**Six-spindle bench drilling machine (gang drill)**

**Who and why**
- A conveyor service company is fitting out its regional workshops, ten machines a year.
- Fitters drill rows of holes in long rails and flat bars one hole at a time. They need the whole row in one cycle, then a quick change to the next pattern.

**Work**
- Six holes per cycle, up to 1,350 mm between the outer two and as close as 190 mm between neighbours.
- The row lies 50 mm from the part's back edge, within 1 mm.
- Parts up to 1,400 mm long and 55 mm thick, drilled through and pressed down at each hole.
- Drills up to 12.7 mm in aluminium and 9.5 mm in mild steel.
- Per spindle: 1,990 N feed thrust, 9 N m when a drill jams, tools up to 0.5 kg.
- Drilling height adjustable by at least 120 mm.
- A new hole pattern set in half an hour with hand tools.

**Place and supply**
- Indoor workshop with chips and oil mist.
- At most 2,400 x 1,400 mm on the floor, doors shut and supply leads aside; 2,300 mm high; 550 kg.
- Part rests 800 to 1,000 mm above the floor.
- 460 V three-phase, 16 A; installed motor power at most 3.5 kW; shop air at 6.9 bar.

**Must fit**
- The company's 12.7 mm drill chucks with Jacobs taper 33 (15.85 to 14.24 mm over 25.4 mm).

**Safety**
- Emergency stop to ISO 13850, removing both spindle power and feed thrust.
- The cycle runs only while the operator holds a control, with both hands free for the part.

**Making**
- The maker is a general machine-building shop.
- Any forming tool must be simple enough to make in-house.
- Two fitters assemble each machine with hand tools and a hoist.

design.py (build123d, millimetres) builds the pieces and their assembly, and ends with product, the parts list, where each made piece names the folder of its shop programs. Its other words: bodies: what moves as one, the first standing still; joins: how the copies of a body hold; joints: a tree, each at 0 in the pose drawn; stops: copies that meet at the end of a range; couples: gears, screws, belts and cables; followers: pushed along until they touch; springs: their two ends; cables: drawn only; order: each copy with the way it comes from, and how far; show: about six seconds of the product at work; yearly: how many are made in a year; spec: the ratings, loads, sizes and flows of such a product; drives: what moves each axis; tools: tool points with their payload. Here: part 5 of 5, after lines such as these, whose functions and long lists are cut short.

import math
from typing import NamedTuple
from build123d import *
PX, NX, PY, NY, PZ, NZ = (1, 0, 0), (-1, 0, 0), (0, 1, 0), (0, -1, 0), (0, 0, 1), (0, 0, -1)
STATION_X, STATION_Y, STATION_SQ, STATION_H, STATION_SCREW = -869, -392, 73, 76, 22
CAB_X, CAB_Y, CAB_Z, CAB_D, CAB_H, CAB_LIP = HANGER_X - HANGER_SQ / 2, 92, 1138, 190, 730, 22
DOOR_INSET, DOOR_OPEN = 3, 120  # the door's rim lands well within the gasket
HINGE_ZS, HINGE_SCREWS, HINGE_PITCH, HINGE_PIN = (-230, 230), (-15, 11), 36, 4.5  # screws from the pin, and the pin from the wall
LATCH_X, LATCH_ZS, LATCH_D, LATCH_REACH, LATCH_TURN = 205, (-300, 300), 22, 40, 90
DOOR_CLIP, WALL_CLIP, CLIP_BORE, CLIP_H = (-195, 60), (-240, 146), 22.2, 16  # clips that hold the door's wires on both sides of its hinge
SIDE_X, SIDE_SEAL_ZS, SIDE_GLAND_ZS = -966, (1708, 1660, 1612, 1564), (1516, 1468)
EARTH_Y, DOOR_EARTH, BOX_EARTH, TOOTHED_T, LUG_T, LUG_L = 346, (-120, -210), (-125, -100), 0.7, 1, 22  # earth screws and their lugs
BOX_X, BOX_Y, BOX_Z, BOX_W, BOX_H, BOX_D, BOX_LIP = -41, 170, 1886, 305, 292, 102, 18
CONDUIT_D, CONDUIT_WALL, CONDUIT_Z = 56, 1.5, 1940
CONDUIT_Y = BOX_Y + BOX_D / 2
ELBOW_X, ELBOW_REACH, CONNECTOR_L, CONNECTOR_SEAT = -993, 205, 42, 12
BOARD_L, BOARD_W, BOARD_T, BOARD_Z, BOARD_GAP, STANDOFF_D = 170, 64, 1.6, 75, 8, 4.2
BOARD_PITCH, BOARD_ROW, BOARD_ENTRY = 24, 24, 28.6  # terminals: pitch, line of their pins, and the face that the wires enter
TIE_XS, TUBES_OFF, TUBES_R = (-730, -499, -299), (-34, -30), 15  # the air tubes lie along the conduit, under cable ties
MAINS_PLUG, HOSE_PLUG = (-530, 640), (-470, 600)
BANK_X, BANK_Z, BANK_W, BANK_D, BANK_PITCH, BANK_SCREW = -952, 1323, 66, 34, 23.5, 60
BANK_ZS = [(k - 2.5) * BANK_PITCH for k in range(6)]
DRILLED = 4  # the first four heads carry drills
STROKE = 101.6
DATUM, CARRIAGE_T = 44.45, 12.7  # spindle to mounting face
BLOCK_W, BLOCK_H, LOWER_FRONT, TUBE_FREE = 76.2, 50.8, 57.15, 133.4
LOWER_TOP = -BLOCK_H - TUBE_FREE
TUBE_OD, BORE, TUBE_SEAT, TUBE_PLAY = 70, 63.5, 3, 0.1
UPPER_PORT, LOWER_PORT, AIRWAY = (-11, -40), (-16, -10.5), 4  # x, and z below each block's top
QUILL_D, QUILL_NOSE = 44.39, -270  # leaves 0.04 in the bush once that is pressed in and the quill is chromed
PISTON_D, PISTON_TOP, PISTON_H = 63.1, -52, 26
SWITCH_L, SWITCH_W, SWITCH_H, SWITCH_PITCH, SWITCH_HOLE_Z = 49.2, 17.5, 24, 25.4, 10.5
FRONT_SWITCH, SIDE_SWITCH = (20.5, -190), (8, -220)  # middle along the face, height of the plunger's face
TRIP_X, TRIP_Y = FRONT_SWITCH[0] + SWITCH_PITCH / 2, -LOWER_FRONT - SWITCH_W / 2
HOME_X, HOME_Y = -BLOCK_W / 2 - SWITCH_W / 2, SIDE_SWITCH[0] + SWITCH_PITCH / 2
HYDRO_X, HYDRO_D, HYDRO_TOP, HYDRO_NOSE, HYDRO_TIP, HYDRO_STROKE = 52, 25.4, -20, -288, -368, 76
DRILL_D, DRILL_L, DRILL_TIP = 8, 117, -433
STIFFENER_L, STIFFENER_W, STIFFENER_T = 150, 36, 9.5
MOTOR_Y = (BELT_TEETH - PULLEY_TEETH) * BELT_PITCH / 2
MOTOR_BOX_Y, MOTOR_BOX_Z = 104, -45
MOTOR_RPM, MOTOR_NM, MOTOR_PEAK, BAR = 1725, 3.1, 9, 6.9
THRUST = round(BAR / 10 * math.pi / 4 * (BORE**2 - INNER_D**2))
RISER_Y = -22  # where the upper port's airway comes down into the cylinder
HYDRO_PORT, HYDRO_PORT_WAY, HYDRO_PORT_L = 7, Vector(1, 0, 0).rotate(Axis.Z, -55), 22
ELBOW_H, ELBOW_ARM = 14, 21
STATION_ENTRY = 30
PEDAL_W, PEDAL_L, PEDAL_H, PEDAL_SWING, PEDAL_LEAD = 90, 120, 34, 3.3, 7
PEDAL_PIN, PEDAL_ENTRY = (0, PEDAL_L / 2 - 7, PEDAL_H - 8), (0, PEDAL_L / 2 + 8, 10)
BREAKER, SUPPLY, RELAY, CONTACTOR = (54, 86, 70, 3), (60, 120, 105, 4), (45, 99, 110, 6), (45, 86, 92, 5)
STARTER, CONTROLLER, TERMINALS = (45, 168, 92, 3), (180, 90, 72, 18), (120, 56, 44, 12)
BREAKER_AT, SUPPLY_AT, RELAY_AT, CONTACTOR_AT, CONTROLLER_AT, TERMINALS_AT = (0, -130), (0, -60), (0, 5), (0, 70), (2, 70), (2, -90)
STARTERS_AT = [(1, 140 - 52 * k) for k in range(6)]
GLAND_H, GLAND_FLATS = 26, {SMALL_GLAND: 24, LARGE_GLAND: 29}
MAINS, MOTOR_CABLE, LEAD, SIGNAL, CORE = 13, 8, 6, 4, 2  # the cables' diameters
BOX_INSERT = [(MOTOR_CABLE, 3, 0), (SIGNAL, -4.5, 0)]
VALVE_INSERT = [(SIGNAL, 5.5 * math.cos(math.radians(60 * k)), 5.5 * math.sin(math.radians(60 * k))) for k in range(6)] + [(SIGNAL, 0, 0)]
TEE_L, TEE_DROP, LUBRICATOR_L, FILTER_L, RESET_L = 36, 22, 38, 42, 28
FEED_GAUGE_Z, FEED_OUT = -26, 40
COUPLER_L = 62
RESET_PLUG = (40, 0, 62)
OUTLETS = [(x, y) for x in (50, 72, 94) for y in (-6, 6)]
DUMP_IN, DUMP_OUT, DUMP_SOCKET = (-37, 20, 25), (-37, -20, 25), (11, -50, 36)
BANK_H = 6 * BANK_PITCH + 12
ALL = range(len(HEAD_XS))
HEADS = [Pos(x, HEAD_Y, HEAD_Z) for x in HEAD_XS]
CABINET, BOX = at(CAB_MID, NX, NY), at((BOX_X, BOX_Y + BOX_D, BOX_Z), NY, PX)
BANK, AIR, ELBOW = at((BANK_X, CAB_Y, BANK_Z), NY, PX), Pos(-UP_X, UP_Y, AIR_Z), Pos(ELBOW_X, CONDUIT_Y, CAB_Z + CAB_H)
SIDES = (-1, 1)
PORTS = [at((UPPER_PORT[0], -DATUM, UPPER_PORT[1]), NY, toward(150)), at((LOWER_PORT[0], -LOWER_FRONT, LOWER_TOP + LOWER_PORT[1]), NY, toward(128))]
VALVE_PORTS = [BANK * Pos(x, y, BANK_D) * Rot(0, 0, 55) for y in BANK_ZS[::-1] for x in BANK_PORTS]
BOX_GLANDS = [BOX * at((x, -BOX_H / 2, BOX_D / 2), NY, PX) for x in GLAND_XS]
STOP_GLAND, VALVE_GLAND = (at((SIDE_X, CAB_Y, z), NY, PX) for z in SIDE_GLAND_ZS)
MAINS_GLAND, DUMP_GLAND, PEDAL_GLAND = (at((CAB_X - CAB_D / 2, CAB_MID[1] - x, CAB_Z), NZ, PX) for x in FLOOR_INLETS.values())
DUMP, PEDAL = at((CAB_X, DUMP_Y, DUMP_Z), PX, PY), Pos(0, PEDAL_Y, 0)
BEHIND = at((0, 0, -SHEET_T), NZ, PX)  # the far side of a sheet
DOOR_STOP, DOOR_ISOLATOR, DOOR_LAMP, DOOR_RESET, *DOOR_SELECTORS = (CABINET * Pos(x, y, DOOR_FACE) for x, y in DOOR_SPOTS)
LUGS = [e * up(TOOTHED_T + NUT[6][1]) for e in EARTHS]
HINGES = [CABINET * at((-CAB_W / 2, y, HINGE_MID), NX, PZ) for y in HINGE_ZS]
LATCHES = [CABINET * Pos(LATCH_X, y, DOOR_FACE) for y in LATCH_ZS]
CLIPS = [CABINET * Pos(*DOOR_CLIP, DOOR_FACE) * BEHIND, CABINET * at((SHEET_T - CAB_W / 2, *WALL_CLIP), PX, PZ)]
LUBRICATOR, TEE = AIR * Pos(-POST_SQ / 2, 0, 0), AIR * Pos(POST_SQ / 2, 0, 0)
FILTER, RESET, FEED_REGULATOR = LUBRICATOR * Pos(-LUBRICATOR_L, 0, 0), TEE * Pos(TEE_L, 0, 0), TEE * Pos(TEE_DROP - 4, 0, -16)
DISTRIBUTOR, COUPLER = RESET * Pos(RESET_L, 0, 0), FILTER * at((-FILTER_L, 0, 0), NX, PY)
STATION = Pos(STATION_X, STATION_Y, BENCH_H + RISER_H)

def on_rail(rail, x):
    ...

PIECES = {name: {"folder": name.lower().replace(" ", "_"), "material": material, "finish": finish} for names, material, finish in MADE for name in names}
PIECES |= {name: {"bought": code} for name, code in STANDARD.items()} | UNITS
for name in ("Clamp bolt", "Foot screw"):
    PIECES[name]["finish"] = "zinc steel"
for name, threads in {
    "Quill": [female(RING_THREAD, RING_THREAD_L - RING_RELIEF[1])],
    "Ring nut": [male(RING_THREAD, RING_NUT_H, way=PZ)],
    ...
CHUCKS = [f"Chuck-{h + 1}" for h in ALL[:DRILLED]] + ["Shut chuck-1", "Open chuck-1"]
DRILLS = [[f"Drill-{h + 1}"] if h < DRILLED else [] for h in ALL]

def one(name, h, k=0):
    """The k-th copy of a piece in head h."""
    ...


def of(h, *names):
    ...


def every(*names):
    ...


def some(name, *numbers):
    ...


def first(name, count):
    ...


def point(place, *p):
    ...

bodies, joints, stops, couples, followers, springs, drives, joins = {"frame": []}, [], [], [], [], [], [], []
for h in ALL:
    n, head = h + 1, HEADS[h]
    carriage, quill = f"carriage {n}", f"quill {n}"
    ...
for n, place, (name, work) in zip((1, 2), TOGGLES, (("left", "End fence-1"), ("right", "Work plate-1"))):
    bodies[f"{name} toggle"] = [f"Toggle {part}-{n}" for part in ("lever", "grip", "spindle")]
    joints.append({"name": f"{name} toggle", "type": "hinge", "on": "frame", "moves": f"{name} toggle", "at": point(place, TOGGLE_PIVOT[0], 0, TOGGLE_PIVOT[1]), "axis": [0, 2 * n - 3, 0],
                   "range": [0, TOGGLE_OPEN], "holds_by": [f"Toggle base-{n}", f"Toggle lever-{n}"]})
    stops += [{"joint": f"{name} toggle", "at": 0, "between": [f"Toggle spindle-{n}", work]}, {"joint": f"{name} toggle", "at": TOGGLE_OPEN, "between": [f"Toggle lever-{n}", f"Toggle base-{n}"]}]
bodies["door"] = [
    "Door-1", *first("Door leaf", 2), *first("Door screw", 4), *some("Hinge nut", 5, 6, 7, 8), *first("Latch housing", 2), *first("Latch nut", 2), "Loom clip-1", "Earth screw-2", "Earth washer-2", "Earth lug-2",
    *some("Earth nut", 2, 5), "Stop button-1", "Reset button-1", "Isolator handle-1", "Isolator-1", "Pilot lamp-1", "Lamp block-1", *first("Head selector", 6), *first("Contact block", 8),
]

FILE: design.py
joints.append({"name": "door", "type": "hinge", "on": "frame", "moves": "door", "at": point(HINGES[0], 0, 0, HINGE_PIN), "axis": NZ, "range": [0, DOOR_OPEN],
               "after": {"latch 1": LATCH_TURN, "latch 2": LATCH_TURN}, "holds_by": "hand"})
stops += [{"joint": "door", "at": 0, "between": ["Door-1", "Door seal-1"]}, {"joint": "door", "at": DOOR_OPEN, "between": ["Door leaf-1", "Hinge leaf-1"]}]
for n, place in zip((1, 2), LATCHES):
    pair = [f"Latch insert-{n}", f"Latch housing-{n}"]
    bodies[f"latch {n}"] = [f"Latch {part}-{n}" for part in ("insert", "cam", "screw")]
    joints.append({"name": f"latch {n}", "type": "hinge", "on": "door", "moves": f"latch {n}", "at": point(place, 0, 0, 0), "axis": NX, "range": [0, LATCH_TURN], "holds_by": pair})
    stops += [{"joint": f"latch {n}", "at": end, "between": pair} for end in (0, LATCH_TURN)]
bodies["pedal"] = ["Foot switch pedal-1"]
joints.append({"name": "pedal", "type": "hinge", "on": "frame", "moves": "pedal", "at": point(PEDAL, *PEDAL_PIN), "axis": PX, "range": [0, PEDAL_SWING], "holds_by": ["Foot switch base-1", "Foot switch pedal-1"]})
ON_RAILS = [["Breaker-1", "Power supply-1", "Safety relay-1", "Line contactor-1"], first("Motor starter", 6), ["Controller-1", "Terminals-1"]]
joins += [  # all welds are MAG
    *[[f"End rail-{n}", f"Long rail-{k}", "weld"] for n in (1, 2) for k in (1, 2)],
    *[[f"Leg pad-{2 * n + k - 2}", other, "weld"] for n in (1, 2) for k in (1, 2) for other in (f"Leg shell-{n}", f"Long rail-{k}")],
    *[[f"{a}-{n}", f"{b}-{n}", "weld"] for a, b in (("Leg side", "Leg shell"), ("Sole", "Leg shell"), ("Upright pad", "End rail"), ("Top sleeve", "End rail"), ("Upright base", "Upright")) for n in (1, 2)],
    ["Post-1", "Upright-1", "weld"], ["Lower hanger-1", "Upright-1", "weld"], ["Upper hanger-1", "Post-1", "weld"],
    ["Stay post-1", "Upright-2", "weld"], ["Stay link-1", "Stay post-1", "weld"], ["Stay arm-1", "Stay link-1", "weld"],
    ["Cabinet roof-1", "Cabinet-1", "weld"], ["Cabinet floor-1", "Cabinet-1", "weld"], ["Door seal-1", "Cabinet-1", "glue"],
    ["Loom clip-1", "Door-1", "glue"], ["Loom clip-2", "Cabinet-1", "glue"],
    *[[f"Hinge nut-{n}", "Cabinet-1" if n <= 4 else "Door-1", "press"] for n in range(1, 9)],  # clinched: the sheet flows into a groove in the shank
    *[[tee, "Bench top-1", "press"] for tee in first("Tee nut", 8)],  # held by their prongs
    *[[end, "Gauge bar-1", "weld"] for end in first("Gauge end", 2)],
    *[[loose, "Work plate-1", "rests"] for loose in [*first("Gauge end", 2), "Back rail-1"]],
    ["Work plate-1", "Bench top-1", "rests"],  # against the locating blocks, and held down there by the toggles and the jack screws
    *[[tie, "Conduit-1", "tie"] for tie in first("Cable tie", 3)],
    *[[post, "Junction box-1", "press"] for post in first("Board standoff", 6)],  # clinched too
    *[[spacer, "Panel-1", "press"] for spacer in first("Panel spacer", 4)],  # clinched too
    *[[device, f"Mounting rail-{k + 1}", "snap"] for k, row in enumerate(ON_RAILS) for device in row],
]

# ---- Order of assembly
#
# Every screw, set screw and ring nut on a head goes in with medium thread locker, except those that are slackened to set it.
# Torques: upright bolts 80 N m, beam and arm bolts 40, clamp bolts 25, motor bolts 20, tie screws and depth rod nuts 6, and top bolts 3, as they bear on plywood.
# The jack screws take 3 N m, which is 1.9 kN on the fence, and are then locked by their nuts.


def put(copies, way=None, travel=None, **more):
    return {"put": [copies] if isinstance(copies, str) else list(copies), **({"from": way, "travel": travel} if way else {}), **more}


def group(name, *steps):
    return {"group": name, "steps": list(steps)}


def earthing(n, outside, *way_in):
    """One nut fixes the screw to the sheet, and a second one holds the lug."""
    return [put(f"Earth screw-{n}", outside, 45), *[put(copy, path=way_in) for copy in (f"Earth washer-{n}", f"Earth nut-{n}", f"Earth lug-{n}", f"Earth nut-{n + 3}")]]


def drill_unit(h):
    """A head without its motor, built on the bench and screwed to its carriage."""
    n = h + 1

    def bearing(name, k):
        return [one(f"{name} bearing inner ring", h, k), one(f"{name} bearing outer ring", h, k)]

    def fit(name, way=None, travel=None):
        return put(of(h, name), way, travel)

    return [
        group(f"spindle {n}", fit("Spindle"), put(bearing("Spindle", 0), PZ, 360), fit("Nose inner spacer", PZ, 350), fit("Nose outer spacer", PZ, 350),
              put(bearing("Spindle", 1), PZ, 310), fit("Lock nut", PZ, 300)),
        group(f"quill {n}", fit("Quill"), fit("Piston seal", PZ, 25), fit("Inner seal", PZ, 15), put(of(h, "Wear band"), in_place="wound"), put(f"@spindle {n}", NZ, 365), fit("Ring nut", NZ, 45)),
        group(f"bush {n}", fit("Quill bush"), fit("Quill seal", NZ, 12), fit("Wiper", NZ, 8)),
        group(f"upper block {n}", fit("Upper block"), fit("Inner tube", NZ, 20), put(one("Tube seal", h, 1), NZ, 130)),
        group(f"sleeve {n}", fit("Input sleeve"), put(bearing("Sleeve", 0), PZ, 85), fit("Sleeve inner spacer", PZ, 75), fit("Sleeve outer spacer", PZ, 75),
              put(bearing("Sleeve", 1), PZ, 60), fit("Pulley spacer", PZ, 55), fit("Sleeve key", PX, 10)),
        group(f"depth rod {n}", fit("Depth rod"), fit("Depth stop", PZ, 30), fit("Depth jam nut", PZ, 15), put(one("Trip nut", h), PZ, 10), fit("Depth trip screw", PZ, 15)),
        group(f"bracket {n}", fit("Nose bracket"), fit("Foot bush", NZ, 30)),
        group(f"feed stop {n}", fit("Feed stop"), fit("Ledge", NZ, 20)),
        group(f"carriage {n}", fit("Carriage"), fit("Slide key", PY, 15), fit("Key screw", NY, 20), put(f"@feed stop {n}", NY, 20), fit("Feed stop screw", PY, 30), fit("Clamp bolt", NY, 35)),
        group(f"foot {n}", fit("Foot"), fit("Foot screw", NY, 15), fit("Foot rod", PZ, 15), fit("Foot nut", PZ, 260), fit("Foot spring", PZ, 260)),
        group(
            f"head {n}", fit("Lower block"), put(f"@bush {n}", PZ, 55), put(one("Tube seal", h), PZ, 10), put(f"@quill {n}", PZ, 125), fit("Cylinder tube", PZ, 280),
            put(f"@depth rod {n}", PZ, 225), put(f"@upper block {n}", PZ, 265), fit("Tie screw", NZ, 200), put(f"@sleeve {n}", PZ, 125), fit("Dowel", PY, 12), put(f"@bracket {n}", NZ, 80),
            fit("Pinch screw", NY, 75), fit("Depth rod nut", NZ, 12),
            put([one("Limit switch", h), one("Plunger", h)], NY, 20), put([one("Limit switch", h, 1), one("Plunger", h, 1)], NX, 20),
            put(one("Switch plate", h), NY, 10), put(one("Switch plate", h, 1), NX, 10), put(of(h, "Switch screw")[:2], NY, 30), put(of(h, "Switch screw")[2:], NX, 30),
            put(of(h, "Feed control", "Feed control rod"), NZ, 255), fit("Ear screw", NY, 35), put(CHUCKS[h], NZ, 30), *[put(bit, NZ, 40) for bit in DRILLS[h]],
            put(one("Trip nut", h, 1), NZ, 10), fit("Home trip screw", NZ, 30),
            put(f"@foot {n}", NZ, 95), fit("Foot collar", PZ, 62), fit("Collar screw", NY, 8), put(f"@carriage {n}", PY, 70), fit("Unit screw", PY, 30),
        ),
    ]


def hanging(h):
    """The clamp bolts already stand in the carriage. The upper clamps are hooked over the beam first; one arm then holds the head, and each lower clamp, until the other has driven its bolt."""
    clamps = of(h, "Beam clamp")
    return [put(clamps[:2], PZ, 20), put(f"@head {h + 1}", NY, 30), put(clamps[2], PY, 45), put(clamps[3], PY, 45)]


def belting(h):
    """The belt is looped round the spindle's pulley, and comes down with it over the open top of the motor's; the motor is then drawn back and bolted fast."""
    return [group(f"belt {h + 1}", put(of(h, "Spindle pulley")), put(of(h, "Belt"), in_place="wound")), put(f"@belt {h + 1}", PZ, 85)]


def screwed(copies, place, way, travel):
    """A fitting that has room for whole turns about its thread."""
    return put(copies, way, travel, turn={"at": point(place, 0, 0, 0), "axis": way, "angle": 360})


order = [
    group("left leg", put("Leg shell-1"), put("Leg side-1", NX, 50), put("Sole-1", NZ, 50), put(some("Leg pad", 1, 2), PZ, 20)),
    group("right leg", put("Leg shell-2"), put("Leg side-2", PX, 50), put("Sole-2", NZ, 50), put(some("Leg pad", 3, 4), PZ, 20)),
    group("stand", put("End rail-1"), put(first("Long rail", 2), PX, 50), put("End rail-2", PX, 50), put(first("Top sleeve", 2), NZ, 85), put(first("Upright pad", 2), PZ, 20),
          put("@left leg", NZ, 50), put("@right leg", NZ, 50), put(first("Levelling foot", 4), NZ, 40)),
    put("@stand"),
    group("bench top", put("Bench top-1"), put(first("Tee nut", 8), NZ, 15)),
    put("@bench top", PZ, 50), put(first("Top bolt", 2), PZ, 115), put(first("Top nut", 2), NZ, 20),
    put("Nosing-1", PZ, 30), put(first("Nosing screw", 4), PZ, 25), put(first("Locating block", 2), PZ, 30), put(first("Locating screw", 4), NZ, 50),
    group("left upright", put("Upright base-1"), put("Upright-1", PZ, 30), put("Post-1", PZ, 30), put("Lower hanger-1", PY, 30), put("Upper hanger-1", PZ, 30)),
    group("right upright", put("Upright base-2"), put("Upright-2", PZ, 30), put("Stay post-1", PY, 30), put("Stay link-1", PY, 40), put("Stay arm-1", NX, 40)),
    put("@left upright", PZ, 30), put("@right upright", PZ, 30), put(first("Upright bolt", 4), PZ, 45),
    group("work plate", put("Work plate-1"), put("Backing strip-1", PZ, 20), put(first("Strip screw", 2), PZ, 25), put("Fence-1", PZ, 20), put(first("Stop block", 5), PZ, 20),
          put(first("Fence screw", 5), PZ, 75), put("End fence-1", PZ, 20), put(first("End fence screw", 2), PZ, 40), put("End block-1", PZ, 35), put("End block screw-1", PZ, 50)),
    put("@work plate", PZ, 40),
    group("gauge bar", put("Gauge bar-1"), put("Gauge end-1", NX, 20), put("Gauge end-2", PX, 20)),
    put("@gauge bar", PZ, 60), put("Back rail-1", PZ, 60), put(first("Jack pad", 2), PZ, 15),
    put("Short arm-1", NY, 60), put(some("Arm bolt", 1, 2), NX, 75), put("Long arm-1", NY, 60), put(some("Arm bolt", 3, 4), PX, 75),
    *[step for n in (1, 2) for step in (put(f"Jack nut-{n}", NY, 30), put(f"Jack screw-{n}", PZ, 45))],
    *[put([f"Toggle {part}-{n}" for part in ("base", "lever", "grip", "spindle")], PZ, 40) for n in (1, 2)], put(first("Toggle screw", 8), PZ, 30),
    put("Riser-1", PZ, 30), put("Stop station-1", PZ, 30), put(first("Station screw", 2), NZ, 65), put("Stop button-2", PZ, 20),
    group("beam", put("Beam-1"), put(first("Lifting eye", 2), PZ, 25)), put("@beam", NY, 30), put(first("Beam washer", 6), NY, 10), put(first("Beam bolt", 6), NY, 60),
    *[step for h in ALL for step in (*drill_unit(h), *hanging(h))],
    put(every("Port elbow"), NY, 15), put(every("Drive plate"), PZ, 95), put(every("Drive plate screw"), PZ, 25),
    put(every("Stiffener"), PY, 45), put(every("Guard post"), PZ, 20),
    *[step for h in ALL for step in (group(f"motor {h + 1}", put(of(h, "Motor", "Motor shaft")), put(of(h, "Motor spacer"), PZ, 10)), put(f"@motor {h + 1}", NZ, 55))],
    put(every("Motor washer"), PZ, 10), put(every("Motor bolt"), PZ, 35),
    put(every("Motor pulley"), PZ, 45), *[step for h in ALL for step in belting(h)], put(every("Spindle pulley screw", "Motor pulley screw"), PX, 16),
    put(every("Guard"), PZ, 95), put(every("Guard screw"), PZ, 15),
    group("cabinet", put("Cabinet-1"), put(first("Hinge nut", 4), NY, 8), put("Cabinet roof-1", PZ, 30), put("Cabinet floor-1", NZ, 30), put("Door seal-1", NX, 20), put("Loom clip-2", NY, 35),
          put([*first("Blanking plug", 4), "Lead gland-1", "Valve gland-1"], NY, 15), put([*first("Gland nut", 5), "Large gland nut-7"], PY, 15),
          put(["Mains gland-1", "Lead gland-2", "Pedal gland-1"], NZ, 15), put(["Large gland nut-8", *some("Gland nut", 6, 7)], PZ, 15),
          put("Dump valve-1", PX, 20), put(first("Dump valve screw", 2), NX, 15),
          put(["Valve bank-1", *first("Valve coil", 6)], NY, 20), put(first("Bank screw", 2), path=[[0, 35, 0], [-170, 0, 0]]), put(first("Valve elbow", 12), NY, 15), put(first("Muffler", 2), NZ, 15),
          put(["Conduit elbow-1", "Elbow cover-1"], PZ, 20), put("Conduit nut-1", NZ, 15)),
    put("@cabinet", NX, 110), put(first("Hanger screw", 2), NX, 40), put(first("Cabinet nut", 2), PX, 25), put("Earth washer-4", PX, 25), *earthing(1, PX, [-25, 0, 0], [0, 0, -40], [-200, 0, 0]),
    group("panel", put("Panel-1"), put(first("Panel spacer", 4), PX, 10), put(first("Mounting rail", 3), NX, 15), put(first("Rail screw", 6), NX, 15), put(first("Rail nut", 6), PX, 10),
          *[put(row, NX, 10) for row in ON_RAILS]),
    put("@panel", NX, 200), put(first("Panel screw", 4), NX, 30), put(some("Cabinet nut", 3, 4, 5, 6), PX, 25),
    group("door", put("Door-1"), put(some("Hinge nut", 5, 6, 7, 8), NY, 8), *earthing(2, NX, [30, 0, 0]), put("Loom clip-1", PX, 35),
          *[put([f"Latch housing-{n}", f"Latch insert-{n}"], NX, 40) for n in (1, 2)], put(first("Latch nut", 2), PX, 35), put(first("Latch cam", 2), PX, 10), put(first("Latch screw", 2), PX, 15),
          put(["Stop button-1", "Reset button-1", "Isolator handle-1", "Pilot lamp-1", *first("Head selector", 6)], NX, 20),
          put([*first("Contact block", 8), "Isolator-1", "Lamp block-1"], PX, 20)),
    put("@door", path=[[0, 16, 0], [-70, 0, 0]]),  # its cams are slid behind the lip
    *[put([f"Hinge leaf-{n}", f"Door leaf-{n}"], PY, 15) for n in (1, 2)], put(first("Hinge screw", 4) + first("Door screw", 4), PY, 15),
    put("Conduit connector-1", PX, 20), put("Conduit-1", PX, 40),
    group("junction box", put("Junction box-1"), put(first("Board standoff", 6), PY, 12), *earthing(3, PY, [0, -110, 0]),
          put(first("Box gland", 6), NZ, 15), put(first("Large gland nut", 6), path=[[0, 0, 30], [0, -75, 0]]),
          put("Conduit connector-2", NX, 20), put("Conduit nut-2", PX, 15), put("Switch board-1", NY, 110), put(first("Board screw", 6), NY, 10)),
    put("@junction box", PX, 40), put(first("Box screw", 2), NY, 45), put(first("Box nut", 2), PY, 30), put("Box lid-1", NY, 20), put(first("Lid screw", 4), NY, 15),
    put(first("Connector screw", 2), NY, 15), put(some("Connector screw", 3, 4), PY, 15),
    # Both halves of the air set are screwed together on the bench. The filter set is then held still, and the tee's nipple is turned into it through the post.
    group("filter set", put(["Lubricator-1", "Oil bowl-1"]), screwed(["Filter regulator-1", "Filter bowl-1"], FILTER, NX, 15), screwed("Air coupler-1", COUPLER, NX, 15)),
    group("air tee", put("Air tee-1"), screwed(["Reset valve-1", "Reset coil-1"], RESET, PX, 15), screwed("Distributor-1", DISTRIBUTOR, PX, 15), screwed("Feed regulator-1", FEED_REGULATOR, NZ, 15)),
    put("@filter set", NX, 15), screwed("@air tee", TEE, PX, 50), *[put([f"Gauge-{n}", f"Gauge dial-{n}"], NY, 15) for n in (1, 2)],
    put(first("Cable tie", 3), in_place="tied"), put(["Mains plug-1", "Hose plug-1"], PZ, 20), put(["Foot switch base-1", "Foot switch pedal-1"], NY, 20),
]


# ---- Cables and air tubes
#
# Rails
#   460 V three-phase, 16 A: plug, mains lead (4 x 2.5 mm2), terminals, door isolator, breaker, line contactor (18 A). The six motors take 8.4 A.
#   24 V, 5 A: the power supply behind the breaker. It feeds the controller (0.3 A), its inputs and the lamp, and through the safety relay
#     the line contactor (0.2 A), the dump valve (0.1 A) and the controller's outputs: six contactor coils (0.6 A), six valve coils (0.5 A) and the reset valve (0.17 A).
#   Earth: mains lead, earth terminals on the panel, and a wire each to the earth screws of cabinet and frame, door and junction box;
#     each motor, and with it its head, by the fourth core of its cable.
#   Air, 6.9 bar: hose, quick coupler, filter regulator, lubricator, tee. From there by the feed regulator and the dump valve to the valve bank,
#     and by the reset valve and the distributor to the feed controls.
# Motors 1 to 6 (1.4 A, 9 A to start): motor starters 1 to 6 (a motor circuit breaker against overload and short circuit, and a 9 A contactor), by a 4 x 1.5 mm2 cable
#   through the conduit and the box. The auxiliary contacts of each starter go to a controller input, and a head feeds only while its motor runs.
# Feed cylinders 1 to 6: valves 1 to 6 of the bank, by two 6 mm tubes; each coil on a controller output by a two-core lead.
# Feed controls 1 to 6: a 4 mm tube each from the reset valve, which the controller opens for a second once all heads are home after a hole.
# Depth and home switches, 12 in all, at 24 V: a three-core lead from each head to the switch board in the box, and a 14-core cable to the controller's inputs.
# Foot switch: a controller input, by its own lead. It is the only start, and the cycle runs only while it is held down, with both hands free to hold the work.
# Six head selectors: controller inputs, by two-core leads on the door. The pilot lamp hangs on the 24 V supply by another.
# Dump valve: a four-core lead to the terminals; its coil hangs on the safety relay, and its pressure switch on a controller input. 26 of the 32 inputs are used.
# Stop buttons on the door and the bench: both channels of the safety relay, by four-core leads. It drops the line contactor, the starters and the dump valve,
#   which vents both sides of all six cylinders; so does the isolator. Only the friction of their seals, and lower down their feed controls, can then hold the quills up.
#   Whether that is enough is to be tested, and the return springs that must carry them are still missing.
#   The reset button on the door closes the relay again, by a two-core lead, but only if the mirror contacts of all seven contactors show them open.
#   That starts no cycle: the air comes back slowly, and the quills creep home.
# The heads have no brakes or encoders; each motor's fan is on its own shaft.

TUBE, PECK_TUBE, FEED_TUBE, HOSE, WRAP = 6, 4, 8, 13, 18
PALE, BROWN, DARK = "#ead9bd plastic", "#4a2f20 rubber", "black rubber"
cables = []


def spot(place, *p):
    return (place * Pos(*p)).position


def fixed(place, p, way):
    """A point and a way, both given in a piece's place."""
    return spot(place, *p), spot(place, *way) - place.position


def cable(d, finish, *legs):
    """Each leg is a body and its points; a point without a way of its own heads from the one before to the one after."""
    marks = [(body, *(p if isinstance(p, tuple) and len(p) == 2 else (p, None))) for body, *points in legs for p in points]
    ps = [Vector(p) for _, p, _ in marks]
    chords = [(b - a).normalized() for a, b in zip(ps, ps[1:])]
    ways = [Vector(way) if way else a + b for (_, _, way), a, b in zip(marks, [chords[0], *chords], [*chords, chords[-1]])]
    cables.append({"d": d, "finish": finish, "through": [[body, [round(v, 2) for v in p], [round(v, 3) for v in way.normalized()]] for (body, _, _), p, way in zip(marks, ps, ways)]})


def bent(r, *corners):
    """Straight runs with a bend of radius r at each corner."""
    ps = [Vector(p) for p in corners]
    ways = [(b - a).normalized() for a, b in zip(ps, ps[1:])]
    points = [(ps[0], ways[0])]
    for p, a, b in zip(ps[1:], ways, ways[1:]):
        half = math.radians(a.get_angle(b)) / 2
        back, inward = r * math.tan(half), r / math.cos(half) - r
        points += [(p - a * back, a), (p + (b - a).normalized() * inward, a + b), (p + b * back, b)] if back > 4 else [(p, a + b)]
    return [*points, (ps[-1], ways[-1])]


def beside(path, across, out):
    """A strand of a bundle: the path moved along y, and square to itself in the front view."""
    ps = [Vector(p) for p in path]
    ways = [b - a for a, b in zip([ps[0], *ps], [*ps[1:], ps[-1]])]
    return [p + Vector(0, across, 0) + Vector(-w.Z, 0, w.X).normalized() * out for p, w in zip(ps, ways)]


def terminal(device, where, pole, row):
    """A rail device's terminal; row is 1 for the upper and -1 for the lower."""
    w, h, deep, poles = device
    return spot(on_rail(*where), (pole - (poles - 1) / 2) * w / poles, row * (h - 16) / 2, 0.7 * deep)


WIRING_X = CAB_X - 146  # the plane of the wiring, between the devices and the door
LOOM = [(9 * math.cos(math.radians(a)), s * 9 * math.sin(math.radians(a))) for s in SIDES for a in range(38, 143, 26)]  # the wires to the door lie in a ring
LOOM_CORE = [(-4.1, 0), (4.1, 0), (0, 4.6)]  # round the isolator's two cables and the earth wire


def to_wiring(p):
    return WIRING_X, p.Y, p.Z


def wire(d, finish, a, b):
    cable(d, finish, ("frame", *bent(3.6 * d, a, to_wiring(a), to_wiring(b), b)))


def from_door(d, finish, start, corner, lane, end):
    """From a part on the door through the door's clip, and by a slack loop that twists as the door opens through the cabinet's clip to a terminal."""
    a, b = (spot(clip, lane[0], 0, CLIP_H + lane[1]) for clip in CLIPS)
    r, through = 3.6 * d, Vector(0, 0, 8)
    over, under = a.Z + r + 10, b.Z - 65
    on_door = bent(r, start, corner, (corner.X, corner.Y, over), (a.X, a.Y, over), a - through)
    on_frame = bent(r, b + through, (b.X, b.Y, under), (WIRING_X, end.Y, under), to_wiring(end), end)
    cable(d, finish, ("door", *on_door), ("frame", ((a + b) / 2 + Vector(65, 0, 0), NZ), *on_frame))


def from_control(place, finish, lane, end):
    from_door(SIGNAL, finish, *(spot(place * BEHIND, 0, 0, z) for z in (45, 61)), LOOM[lane], end)


def through_side(place, dx, dz, end):
    """From a terminal out through a gland in the cabinet's side."""
    mouth = spot(place, dx, dz, GLAND_H)
    return bent(22, end, to_wiring(end), (WIRING_X, mouth.Y + 75, mouth.Z), mouth + Vector(0, 75, 0), mouth)


def through_floor(r, place, end):
    """From a terminal down through a gland in the cabinet's floor."""
    mouth = spot(place, 0, 0, GLAND_H)
    return bent(r, end, (mouth.X, end.Y, end.Z), mouth)


def through_conduit(k, end):
    """From a terminal up into the elbow and along the conduit; six cables lie round a seventh, and the earth wire beside them. The last point is in the box."""
    u, v = (11 * math.sin(math.radians(60 * k)), 11 * math.cos(math.radians(60 * k))) if k < 6 else (17 * (k - 6), 0)
    hub = Vector(ELBOW_X + v, CONDUIT_Y + u, CAB_Z + CAB_H - 60)
    return [end, to_wiring(end), (WIRING_X, hub.Y, hub.Z - 110), hub, (hub.X, hub.Y, CONDUIT_Z - v)], Vector(BOX_X, hub.Y, CONDUIT_Z - v)


# The middle of each head's bundle, from under its gland to behind its motor, and the part of it that is wrapped.
# Each has the length for its head's whole shift, and swings with it; here only its end follows the head
BUNDLES = [
    ([(-185, 221, 1660), (-260, 250, 1609), (-401, 335, 1523), (-542, 330, 1438), (-625, 226, 1402)], 1),
    ([(-133, 245, 1666), (-198, 335, 1616), (-229, 400, 1556), (-280, 365, 1466), (-335, 236, 1398)], 2),
    ([(-86, 221, 1646), (-168, 221, 1577), (-258, 224, 1518), (-318, 232, 1470), (-338, 230, 1410)], 0),
    ([(-46, 221, 1640), (-84, 221, 1540), (-92, 221, 1455), (-58, 221, 1392), (4, 221, 1364)], 1),
    ([(50, 221, 1610), (83, 260, 1523), (146, 310, 1435), (263, 305, 1333), (360, 225, 1345)], 1),
    ([(120, 221, 1620), (258, 240, 1490), (387, 262, 1410), (560, 262, 1378), (660, 228, 1378)], 1),
]
FROM_RIGHT = 2  # the first two heads lie left of their bundles
ROUND_RIGHT = [(60, 312, -12), (-28, 314, -8)]
# A head's lines pass between its motor and its drive plate and under the stiffener, inside the plate's outline, so that they are not pinched at either end of its shift
TUBE_LANES, SIGNAL_LANE, PECK_LANE = [(-66, -4), (-72.1, -4)], (-77, -2.4), (-79.6, -5.6)  # x and z
UNDER_PLATE = [(0, MOTOR_Y + 66, 0), (0, MOTOR_Y - 54, 0), (2, DATUM + STIFFENER_W + 2, -9.7), (2, DATUM - 2, -9.7)]
TUBES_Y, TUBES_Z = CONDUIT_Y + TUBES_OFF[0], CONDUIT_Z + TUBES_OFF[1]
RISE = [(-922, 28, 1455), (-922, 50, 1545), (-921, 78, 1660), (-921, 78, 1800), (-919, 78, 1872), (-895, 96, 1925), (-845, 130, 1946), (-785, 166, 1922)]
ALONG = [*[(x, TUBES_Y, TUBES_Z) for x in (TIE_XS[0] - 12, TIE_XS[0] + 12, TIE_XS[2] - 20, TIE_XS[2] + 10)], (-232, 186, 1868), (-214, 190, 1780), (-216, 196, 1712)]
UNDER_CONDUIT = [(-250, 208, 1885), (-205, 280, 1842)]  # the tubes of the last three heads pass behind the box
PECK_BOWS = (110, 25, 15, 0, -5, 5)  # how far to the right each peck tube hangs
STRANDS = [(across, out) for across in (-6.2, 0, 6.2) for out in (-9.3, -3.1, 3.1, 9.3)]
PECK_STRANDS = [(across, out) for across in (-11.6, 11.6) for out in (-4.2, 0, 4.2)]

for h in ALL:
    head, carriage, (bundle, bare) = HEADS[h], f"carriage {h + 1}", BUNDLES[h]
    side, inlet = 1 if h < FROM_RIGHT else -1, BOX_GLANDS[h].position

    def strand(across, out, start=0):
        return beside(bundle, across, out)[start:]

    def round_head(x, z):
        behind = [spot(head, bx, by - x - 72, bz + z + 4) for bx, by, bz in ROUND_RIGHT] if h < FROM_RIGHT else []
        return [*behind, *[fixed(head, (x + dx, y, z + dz), NY) for dx, y, dz in UNDER_PLATE]]

    def on_head(*points):
        return [spot(head, *p) for p in points]

    def down_to_bundle(across, out):
        behind = [*ALONG[:4], *UNDER_CONDUIT, (inlet.X - 45, 296, 1805), (inlet.X + 4, 290, 1735), (inlet.X + 12, 252, 1672)]
        return beside(behind if h > 2 else ALONG, across, out)

    corners, in_box = through_conduit(h, terminal(STARTER, STARTERS_AT[h], 1, -1))
    down = spot(BOX_GLANDS[h], *BOX_INSERT[0][1:], GLAND_H)
    cable(MOTOR_CABLE, BROWN, ("frame", *bent(33, *corners, (down.X, in_box.Y, in_box.Z), (down.X, down.Y, down.Z + 80), down), *strand(0, 0)),
          (carriage, fixed(head, (42 * side, MOTOR_Y + MOTOR_BOX_Y, MOTOR_BOX_Z), (-side, 0, 0)), fixed(head, (19 * side, MOTOR_Y + MOTOR_BOX_Y, MOTOR_BOX_Z), (-side, 0, 0))))

    pad, down = spot(BOX, (h - 2.5) * BOARD_PITCH, BOARD_Z - BOARD_ENTRY, BOARD_GAP + BOARD_T + 3), spot(BOX_GLANDS[h], *BOX_INSERT[1][1:], GLAND_H)
    cable(SIGNAL, PALE, ("frame", *bent(15, pad, (pad.X, pad.Y, 1890), (down.X, down.Y, down.Z + 80), (down.X, down.Y, down.Z + 45), down), *strand(0, -6.2)),
          (carriage, *round_head(*SIGNAL_LANE), *on_head((-72, 18, -48), (-54, 14, -125)), fixed(head, (HOME_X, 14, SIDE_SWITCH[1] + SWITCH_H), NZ)))
    for y, dz in ((-6, 0), (10, 3)):  # the common and the third core go on to the depth switch
        cable(CORE, PALE, (carriage, fixed(head, (HOME_X - 4, y, SIDE_SWITCH[1] + SWITCH_H), PZ), *on_head((-60, -22 + y / 2, dz - 179), (-62, -50, dz - 199), (-38, -69, dz - 215)),
                           fixed(head, (FRONT_SWITCH[0] - SWITCH_L / 2, TRIP_Y, FRONT_SWITCH[1] - 21 + 2 * dz), PX)))

    approaches = [on_head((-65, -14, -12), (-52, -50, -16)), on_head((-72, -15, -32), (-64, -56, -105), (-47, -71, -154))]
    for k, port in enumerate(PORTS):
        valve, lane = VALVE_PORTS[2 * h + k], STRANDS[2 * h + k]
        mouth = spot(valve, ELBOW_ARM, 0, ELBOW_H)
        cable(TUBE, PALE, ("frame", fixed(valve, (ELBOW_ARM - 15, 0, ELBOW_H), PX), fixed(valve, (ELBOW_ARM, 0, ELBOW_H), PX), mouth + Vector(14 - 3 * k, -14 - 1.5 * h, 40),
                           *beside(RISE, *lane)[h < 2:], *down_to_bundle(*lane), *strand(-6.6, 3.8 - 7.6 * k, 1 + (h == 1))),
              (carriage, *round_head(*TUBE_LANES[k]), *approaches[k], fixed(head * port, (ELBOW_ARM, 0, ELBOW_H), NX), fixed(head * port, (ELBOW_ARM - 15, 0, ELBOW_H), NX)))

    outlet, lane, wide = spot(DISTRIBUTOR, *OUTLETS[h], -22), PECK_STRANDS[h], 7 * h
    coil = [outlet + Vector(26, 0, -32), (-655 + wide, 50, 1665), (-685 + wide, 60, 1612 - h), (-750, 85, 1594 - 3 * h), (-815, 105, 1632), (-842 + 2 * h, 118, 1730), (-842 + 2 * h, 140, 1850), (-800, 170 + lane[0] / 2, 1900 + lane[1])]
    reset = Vector(HYDRO_X, 0, HYDRO_NOSE + HYDRO_PORT) + HYDRO_PORT_WAY * HYDRO_PORT_L
    cable(PECK_TUBE, PALE, ("frame", (outlet + Vector(0, 0, 9), NZ), (outlet, NZ), *coil, *down_to_bundle(*lane), *strand(6.6, 0, 1 + (h == 1))),
          (carriage, *round_head(*PECK_LANE), *on_head((-78, -30, -22), (PECK_BOWS[h] / 2 - 45, -104, -44), (PECK_BOWS[h], -135, -150))),
          (f"quill {h + 1}", *on_head((PECK_BOWS[h] / 3 + 52, -85, -250), reset + HYDRO_PORT_WAY * 16 + Vector(-2, -6, 2)), fixed(head, reset, -HYDRO_PORT_WAY), fixed(head, reset - HYDRO_PORT_WAY * 9, -HYDRO_PORT_WAY)))
    cable(WRAP, "black plastic", ("frame", *strand(0, 0, bare)))  # spiral wrap

    # In the cabinet: power, coil, auxiliary and mirror contacts of the starter, the selector, and the valve's coil
    wire(LEAD, DARK, terminal(CONTACTOR, CONTACTOR_AT, 1 + h % 3, -1), terminal(STARTER, STARTERS_AT[h], 1, 1))
    wire(SIGNAL, "blue plastic", terminal(CONTROLLER, CONTROLLER_AT, h, 1), terminal(STARTER, STARTERS_AT[h], 0, -1))
    wire(SIGNAL, "blue plastic", terminal(CONTROLLER, CONTROLLER_AT, 12 + h, 1), terminal(STARTER, STARTERS_AT[h], 2, -1))
    wire(CORE, "yellow plastic", terminal(STARTER, STARTERS_AT[h - 1], 0, 1) if h else terminal(CONTACTOR, CONTACTOR_AT, 4, -1), terminal(STARTER, STARTERS_AT[h], 2, 1))
    from_control(DOOR_SELECTORS[h], "blue plastic", h, terminal(CONTROLLER, CONTROLLER_AT, 2 + h, -1))
    _, dx, dz = VALVE_INSERT[h]
    plug = spot(BANK, -BANK_W / 2 - 30, BANK_ZS[5 - h], 28)
    cable(SIGNAL, DARK, ("frame", *through_side(VALVE_GLAND, dx, dz, terminal(CONTROLLER, CONTROLLER_AT, 6 + h, 1)), (SIDE_X - 14 + dx, 40 - h, 1448 + dz),
                       (plug.X + dx, 36 - h, plug.Z + 24), (plug, PY)))

corners, in_box = through_conduit(6, terminal(CONTROLLER, CONTROLLER_AT, 0, -1))
pad = spot(BOX, 0, BOARD_Z + BOARD_ENTRY, BOARD_GAP + BOARD_T + 5)
over = pad + Vector(0, 0, 33)
cable(MOTOR_CABLE, "grey plastic", ("frame", *bent(32, *corners, in_box + Vector(-112, 0, 0), (pad.X - 92, in_box.Y, over.Z), over, pad)))

SWAG = [(-810, 488, 990), (-745, 490, 980), (-685, 490, 1008), (-622, 490, 1035), (-556, 490, 1000), (-515, 490, 910), (-515, 490, 650)]  # behind the bench
cable(MAINS, DARK, ("frame", *through_floor(42, MAINS_GLAND, terminal(TERMINALS, TERMINALS_AT, 2, -1)), (-960, 476, 1045), (-875, 482, 1025), *SWAG, (MAINS_PLUG[0], 500, 130), ((*MAINS_PLUG, 31), PY)))
cable(PEDAL_LEAD, DARK, ("frame", *through_floor(22, PEDAL_GLAND, terminal(CONTROLLER, CONTROLLER_AT, 1, -1)), (-960, 370, 1048), (-880, 435, 1022), *beside(SWAG, -12, 0), (-512, 478, 130),
                         ((-455, 400, 4), (1, -1, 0)), (-250, 200, 4), (-20, -250, 4), fixed(PEDAL, PEDAL_ENTRY, NY), fixed(PEDAL, Vector(PEDAL_ENTRY) - Vector(0, 9, 0), NY)))
socket, mouth = spot(DUMP, *DUMP_SOCKET), spot(DUMP_GLAND, 0, 0, GLAND_H)
cable(LEAD, DARK, ("frame", *through_floor(22, DUMP_GLAND, terminal(TERMINALS, TERMINALS_AT, 6, -1)), *bent(22, mouth, mouth - Vector(0, 0, 32), (socket.X, socket.Y, mouth.Z - 32), socket)[1:]))
for y, lane, end in ((-15, LOOM_CORE[0], terminal(TERMINALS, TERMINALS_AT, 2, 1)), (15, LOOM_CORE[1], terminal(BREAKER, BREAKER_AT, 1, 1))):
    from_door(MOTOR_CABLE, DARK, *(spot(DOOR_ISOLATOR * BEHIND, x, y, 52) for x in (-27, -62)), lane, end)
wire(LEAD, DARK, terminal(BREAKER, BREAKER_AT, 1, -1), terminal(SUPPLY, SUPPLY_AT, 1, -1))
wire(MOTOR_CABLE, DARK, terminal(BREAKER, BREAKER_AT, 0, -1), terminal(CONTACTOR, CONTACTOR_AT, 2, 1))
wire(SIGNAL, "blue plastic", terminal(SUPPLY, SUPPLY_AT, 1, 1), terminal(RELAY, RELAY_AT, 1, 1))
wire(SIGNAL, "blue plastic", terminal(SUPPLY, SUPPLY_AT, 2, 1), terminal(CONTROLLER, CONTROLLER_AT, 17, -1))  # the controller's own supply
wire(SIGNAL, "blue plastic", terminal(RELAY, RELAY_AT, 1, -1), terminal(CONTROLLER, CONTROLLER_AT, 15, -1))  # and that of its outputs
wire(SIGNAL, "blue plastic", terminal(RELAY, RELAY_AT, 3, -1), terminal(CONTACTOR, CONTACTOR_AT, 0, -1))
wire(SIGNAL, "blue plastic", terminal(RELAY, RELAY_AT, 0, -1), terminal(TERMINALS, TERMINALS_AT, 6, 1))  # the dump valve's coil
wire(SIGNAL, "blue plastic", terminal(TERMINALS, TERMINALS_AT, 7, 1), terminal(CONTROLLER, CONTROLLER_AT, 8, -1))  # and its pressure switch
wire(CORE, "yellow plastic", terminal(RELAY, RELAY_AT, 5, 1), terminal(CONTACTOR, CONTACTOR_AT, 4, 1))  # both ends of the loop through the mirror contacts
wire(CORE, "yellow plastic", terminal(STARTER, STARTERS_AT[-1], 0, 1), terminal(RELAY, RELAY_AT, 5, -1))
from_control(DOOR_STOP, "yellow plastic", 8, terminal(RELAY, RELAY_AT, 2, 1))
from_control(DOOR_RESET, "yellow plastic", 7, terminal(RELAY, RELAY_AT, 0, 1))
from_control(DOOR_LAMP, "blue plastic", 6, terminal(SUPPLY, SUPPLY_AT, 0, 1))
barrels, behind = ([spot(lug, 0, LUG_L + more, 2.75) for lug in LUGS] for more in (0, 20))
earths = [terminal(TERMINALS, TERMINALS_AT, pole, 1) for pole in (9, 10, 11)]
cable(SIGNAL, "green plastic", ("frame", *bent(15, earths[0], to_wiring(earths[0]), to_wiring(behind[0]), behind[0], barrels[0])))
from_door(SIGNAL, "green plastic", barrels[1], behind[1], LOOM_CORE[2], earths[1])
corners, in_box = through_conduit(7, earths[2])
cable(SIGNAL, "green plastic", ("frame", *bent(16, *corners, (behind[2].X, in_box.Y, in_box.Z), (behind[2].X, in_box.Y, behind[2].Z + 80), behind[2] + Vector(0, 0, 20), barrels[2])))
cable(LEAD, DARK, ("frame", *through_side(STOP_GLAND, 0, 0, terminal(RELAY, RELAY_AT, 2, -1)), (SIDE_X - 14, 28, 1480), (-994, 22, 1380), (-988, 20, 1180), (-980, -40, 990), (-985, -215, 880),
                (-945, -290, 885), (-886, -303, 912), fixed(STATION, (0, STATION_SQ / 2 + 10, STATION_ENTRY), NY), fixed(STATION, (0, STATION_SQ / 2 - 9, STATION_ENTRY), NY)))
cable(SIGNAL, DARK, ("frame", *through_side(VALVE_GLAND, 0, 0, terminal(CONTROLLER, CONTROLLER_AT, 10, -1)), (-948, 46, 1478), (-918, 76, 1498), (-868, 82, 1530), (-850, 80, 1650), (-842, 70, 1800),
                   (-812, 52, 1856), fixed(RESET, (RESET_L / 2 + RESET_PLUG[0] - 2, 0, 16 + RESET_PLUG[2]), NZ)))
cable(HOSE, DARK, ("frame", fixed(COUPLER, (0, 0, COUPLER_L + 1), PZ), (-1082, 44, 1734), (-1100, 44, 1665), (-1078, 46, 1598), (-1025, 54, 1553), (-960, 70, 1537), (-899, 81, 1545),
                 (-848, 80, 1590), (-815, 30, 1660), (-790, 4, 1735), (-766, 12, 1835), (-742, 105, 1930), (-706, 200, 1978), (-680, 290, 1968), (-675, 380, 1906), (-672, 430, 1755),
                 (-660, 445, 1577), (-636, 450, 1356), (-604, 450, 1133), (-570, 440, 877), (-530, 440, 505), (-490, 460, 130), ((*HOSE_PLUG, 9), PY)))  # to the shop's air line
cable(FEED_TUBE, PALE, ("frame", fixed(FEED_REGULATOR, (FEED_OUT - 14, 0, FEED_GAUGE_Z), PX), fixed(FEED_REGULATOR, (FEED_OUT, 0, FEED_GAUGE_Z), PX), (-775, 48, 1700), (-750, 54, 1668), (-742, 66, 1630),
                        (-752, 100, 1578), (-790, 185, 1532), (-858, 310, 1520), fixed(DUMP, DUMP_IN, PX), fixed(DUMP, Vector(DUMP_IN) + Vector(14, 0, 0), PX)))
vented, bank_in = spot(DUMP, *DUMP_OUT), spot(BANK, 20, BANK_H / 2 - 2, 12)
cable(FEED_TUBE, PALE, ("frame", *bent(29, vented + Vector(0, 14, 0), (vented.X, bank_in.Y, vented.Z), (bank_in.X, bank_in.Y, vented.Z), bank_in)))


def together(joint, value, heads=ALL):
    return {f"{joint} {h + 1}": value for h in heads}


product = {
    "name": "Six-spindle gang drill",
    "yearly": 10,
    "pieces": PIECES,
    "bodies": bodies,
    "joins": joins,
    "joints": joints,
    "stops": stops,
    "couples": couples,
    "followers": followers,
    "springs": springs,
    "drives": drives,
    "tools": [{"on": CHUCKS[h], "at": point(HEADS[h], 0, 0, DRILL_TIP), "payload_kg": 0.5} for h in ALL],
    "cables": cables,
    "order": order,
    "show": [
        {"move": {"pedal": PEDAL_SWING}, "seconds": 0.2},
        {"move": together("spindle", 540), "seconds": 0.5, "steady": True},
        {"move": together("spindle", 2160) | together("feed", STROKE), "seconds": 1.7, "steady": True},
        {"move": together("spindle", 2880) | together("feed", 0), "seconds": 0.8, "steady": True},
        {"move": {"pedal": 0}, "seconds": 0.2},
        {"move": {"shift 2": -70, "shift 3": 60, "shift 5": -90}, "seconds": 0.9},
        {"move": {"pedal": PEDAL_SWING}, "seconds": 0.2},
        {"move": together("spindle", 3960) | together("feed", 80), "seconds": 1.1, "steady": True},
        {"move": together("spindle", 4680) | together("feed", 0), "seconds": 0.7, "steady": True},
    ],
    "spec": {
        "grams": 400000,
        "volts": 460,
        "watts": 3500,
        "loads": [{"on": CHUCKS[DRILLED - 1], "newtons": THRUST, "way": PZ}, {"joint": "spindle 1", "newton_metres": MOTOR_PEAK}, {"in": "Cylinder tube-1", "bar": BAR}],
        "flows": [  # from each port of a cylinder to its side of the piston
            {"of": "air", "bar": BAR, "bore": 3, "in": point(HEADS[0], UPPER_PORT[0], 8 - DATUM, UPPER_PORT[1]), "out": point(HEADS[0], 0, RISER_Y, PISTON_TOP + 2)},
            {"of": "air", "bar": BAR, "bore": 3, "in": point(HEADS[0], LOWER_PORT[0], 8 - LOWER_FRONT, LOWER_TOP + LOWER_PORT[1]), "out": point(HEADS[0], 0, -(BORE + QUILL_D) / 4, LOWER_TOP + 20)},
        ],
    },
}
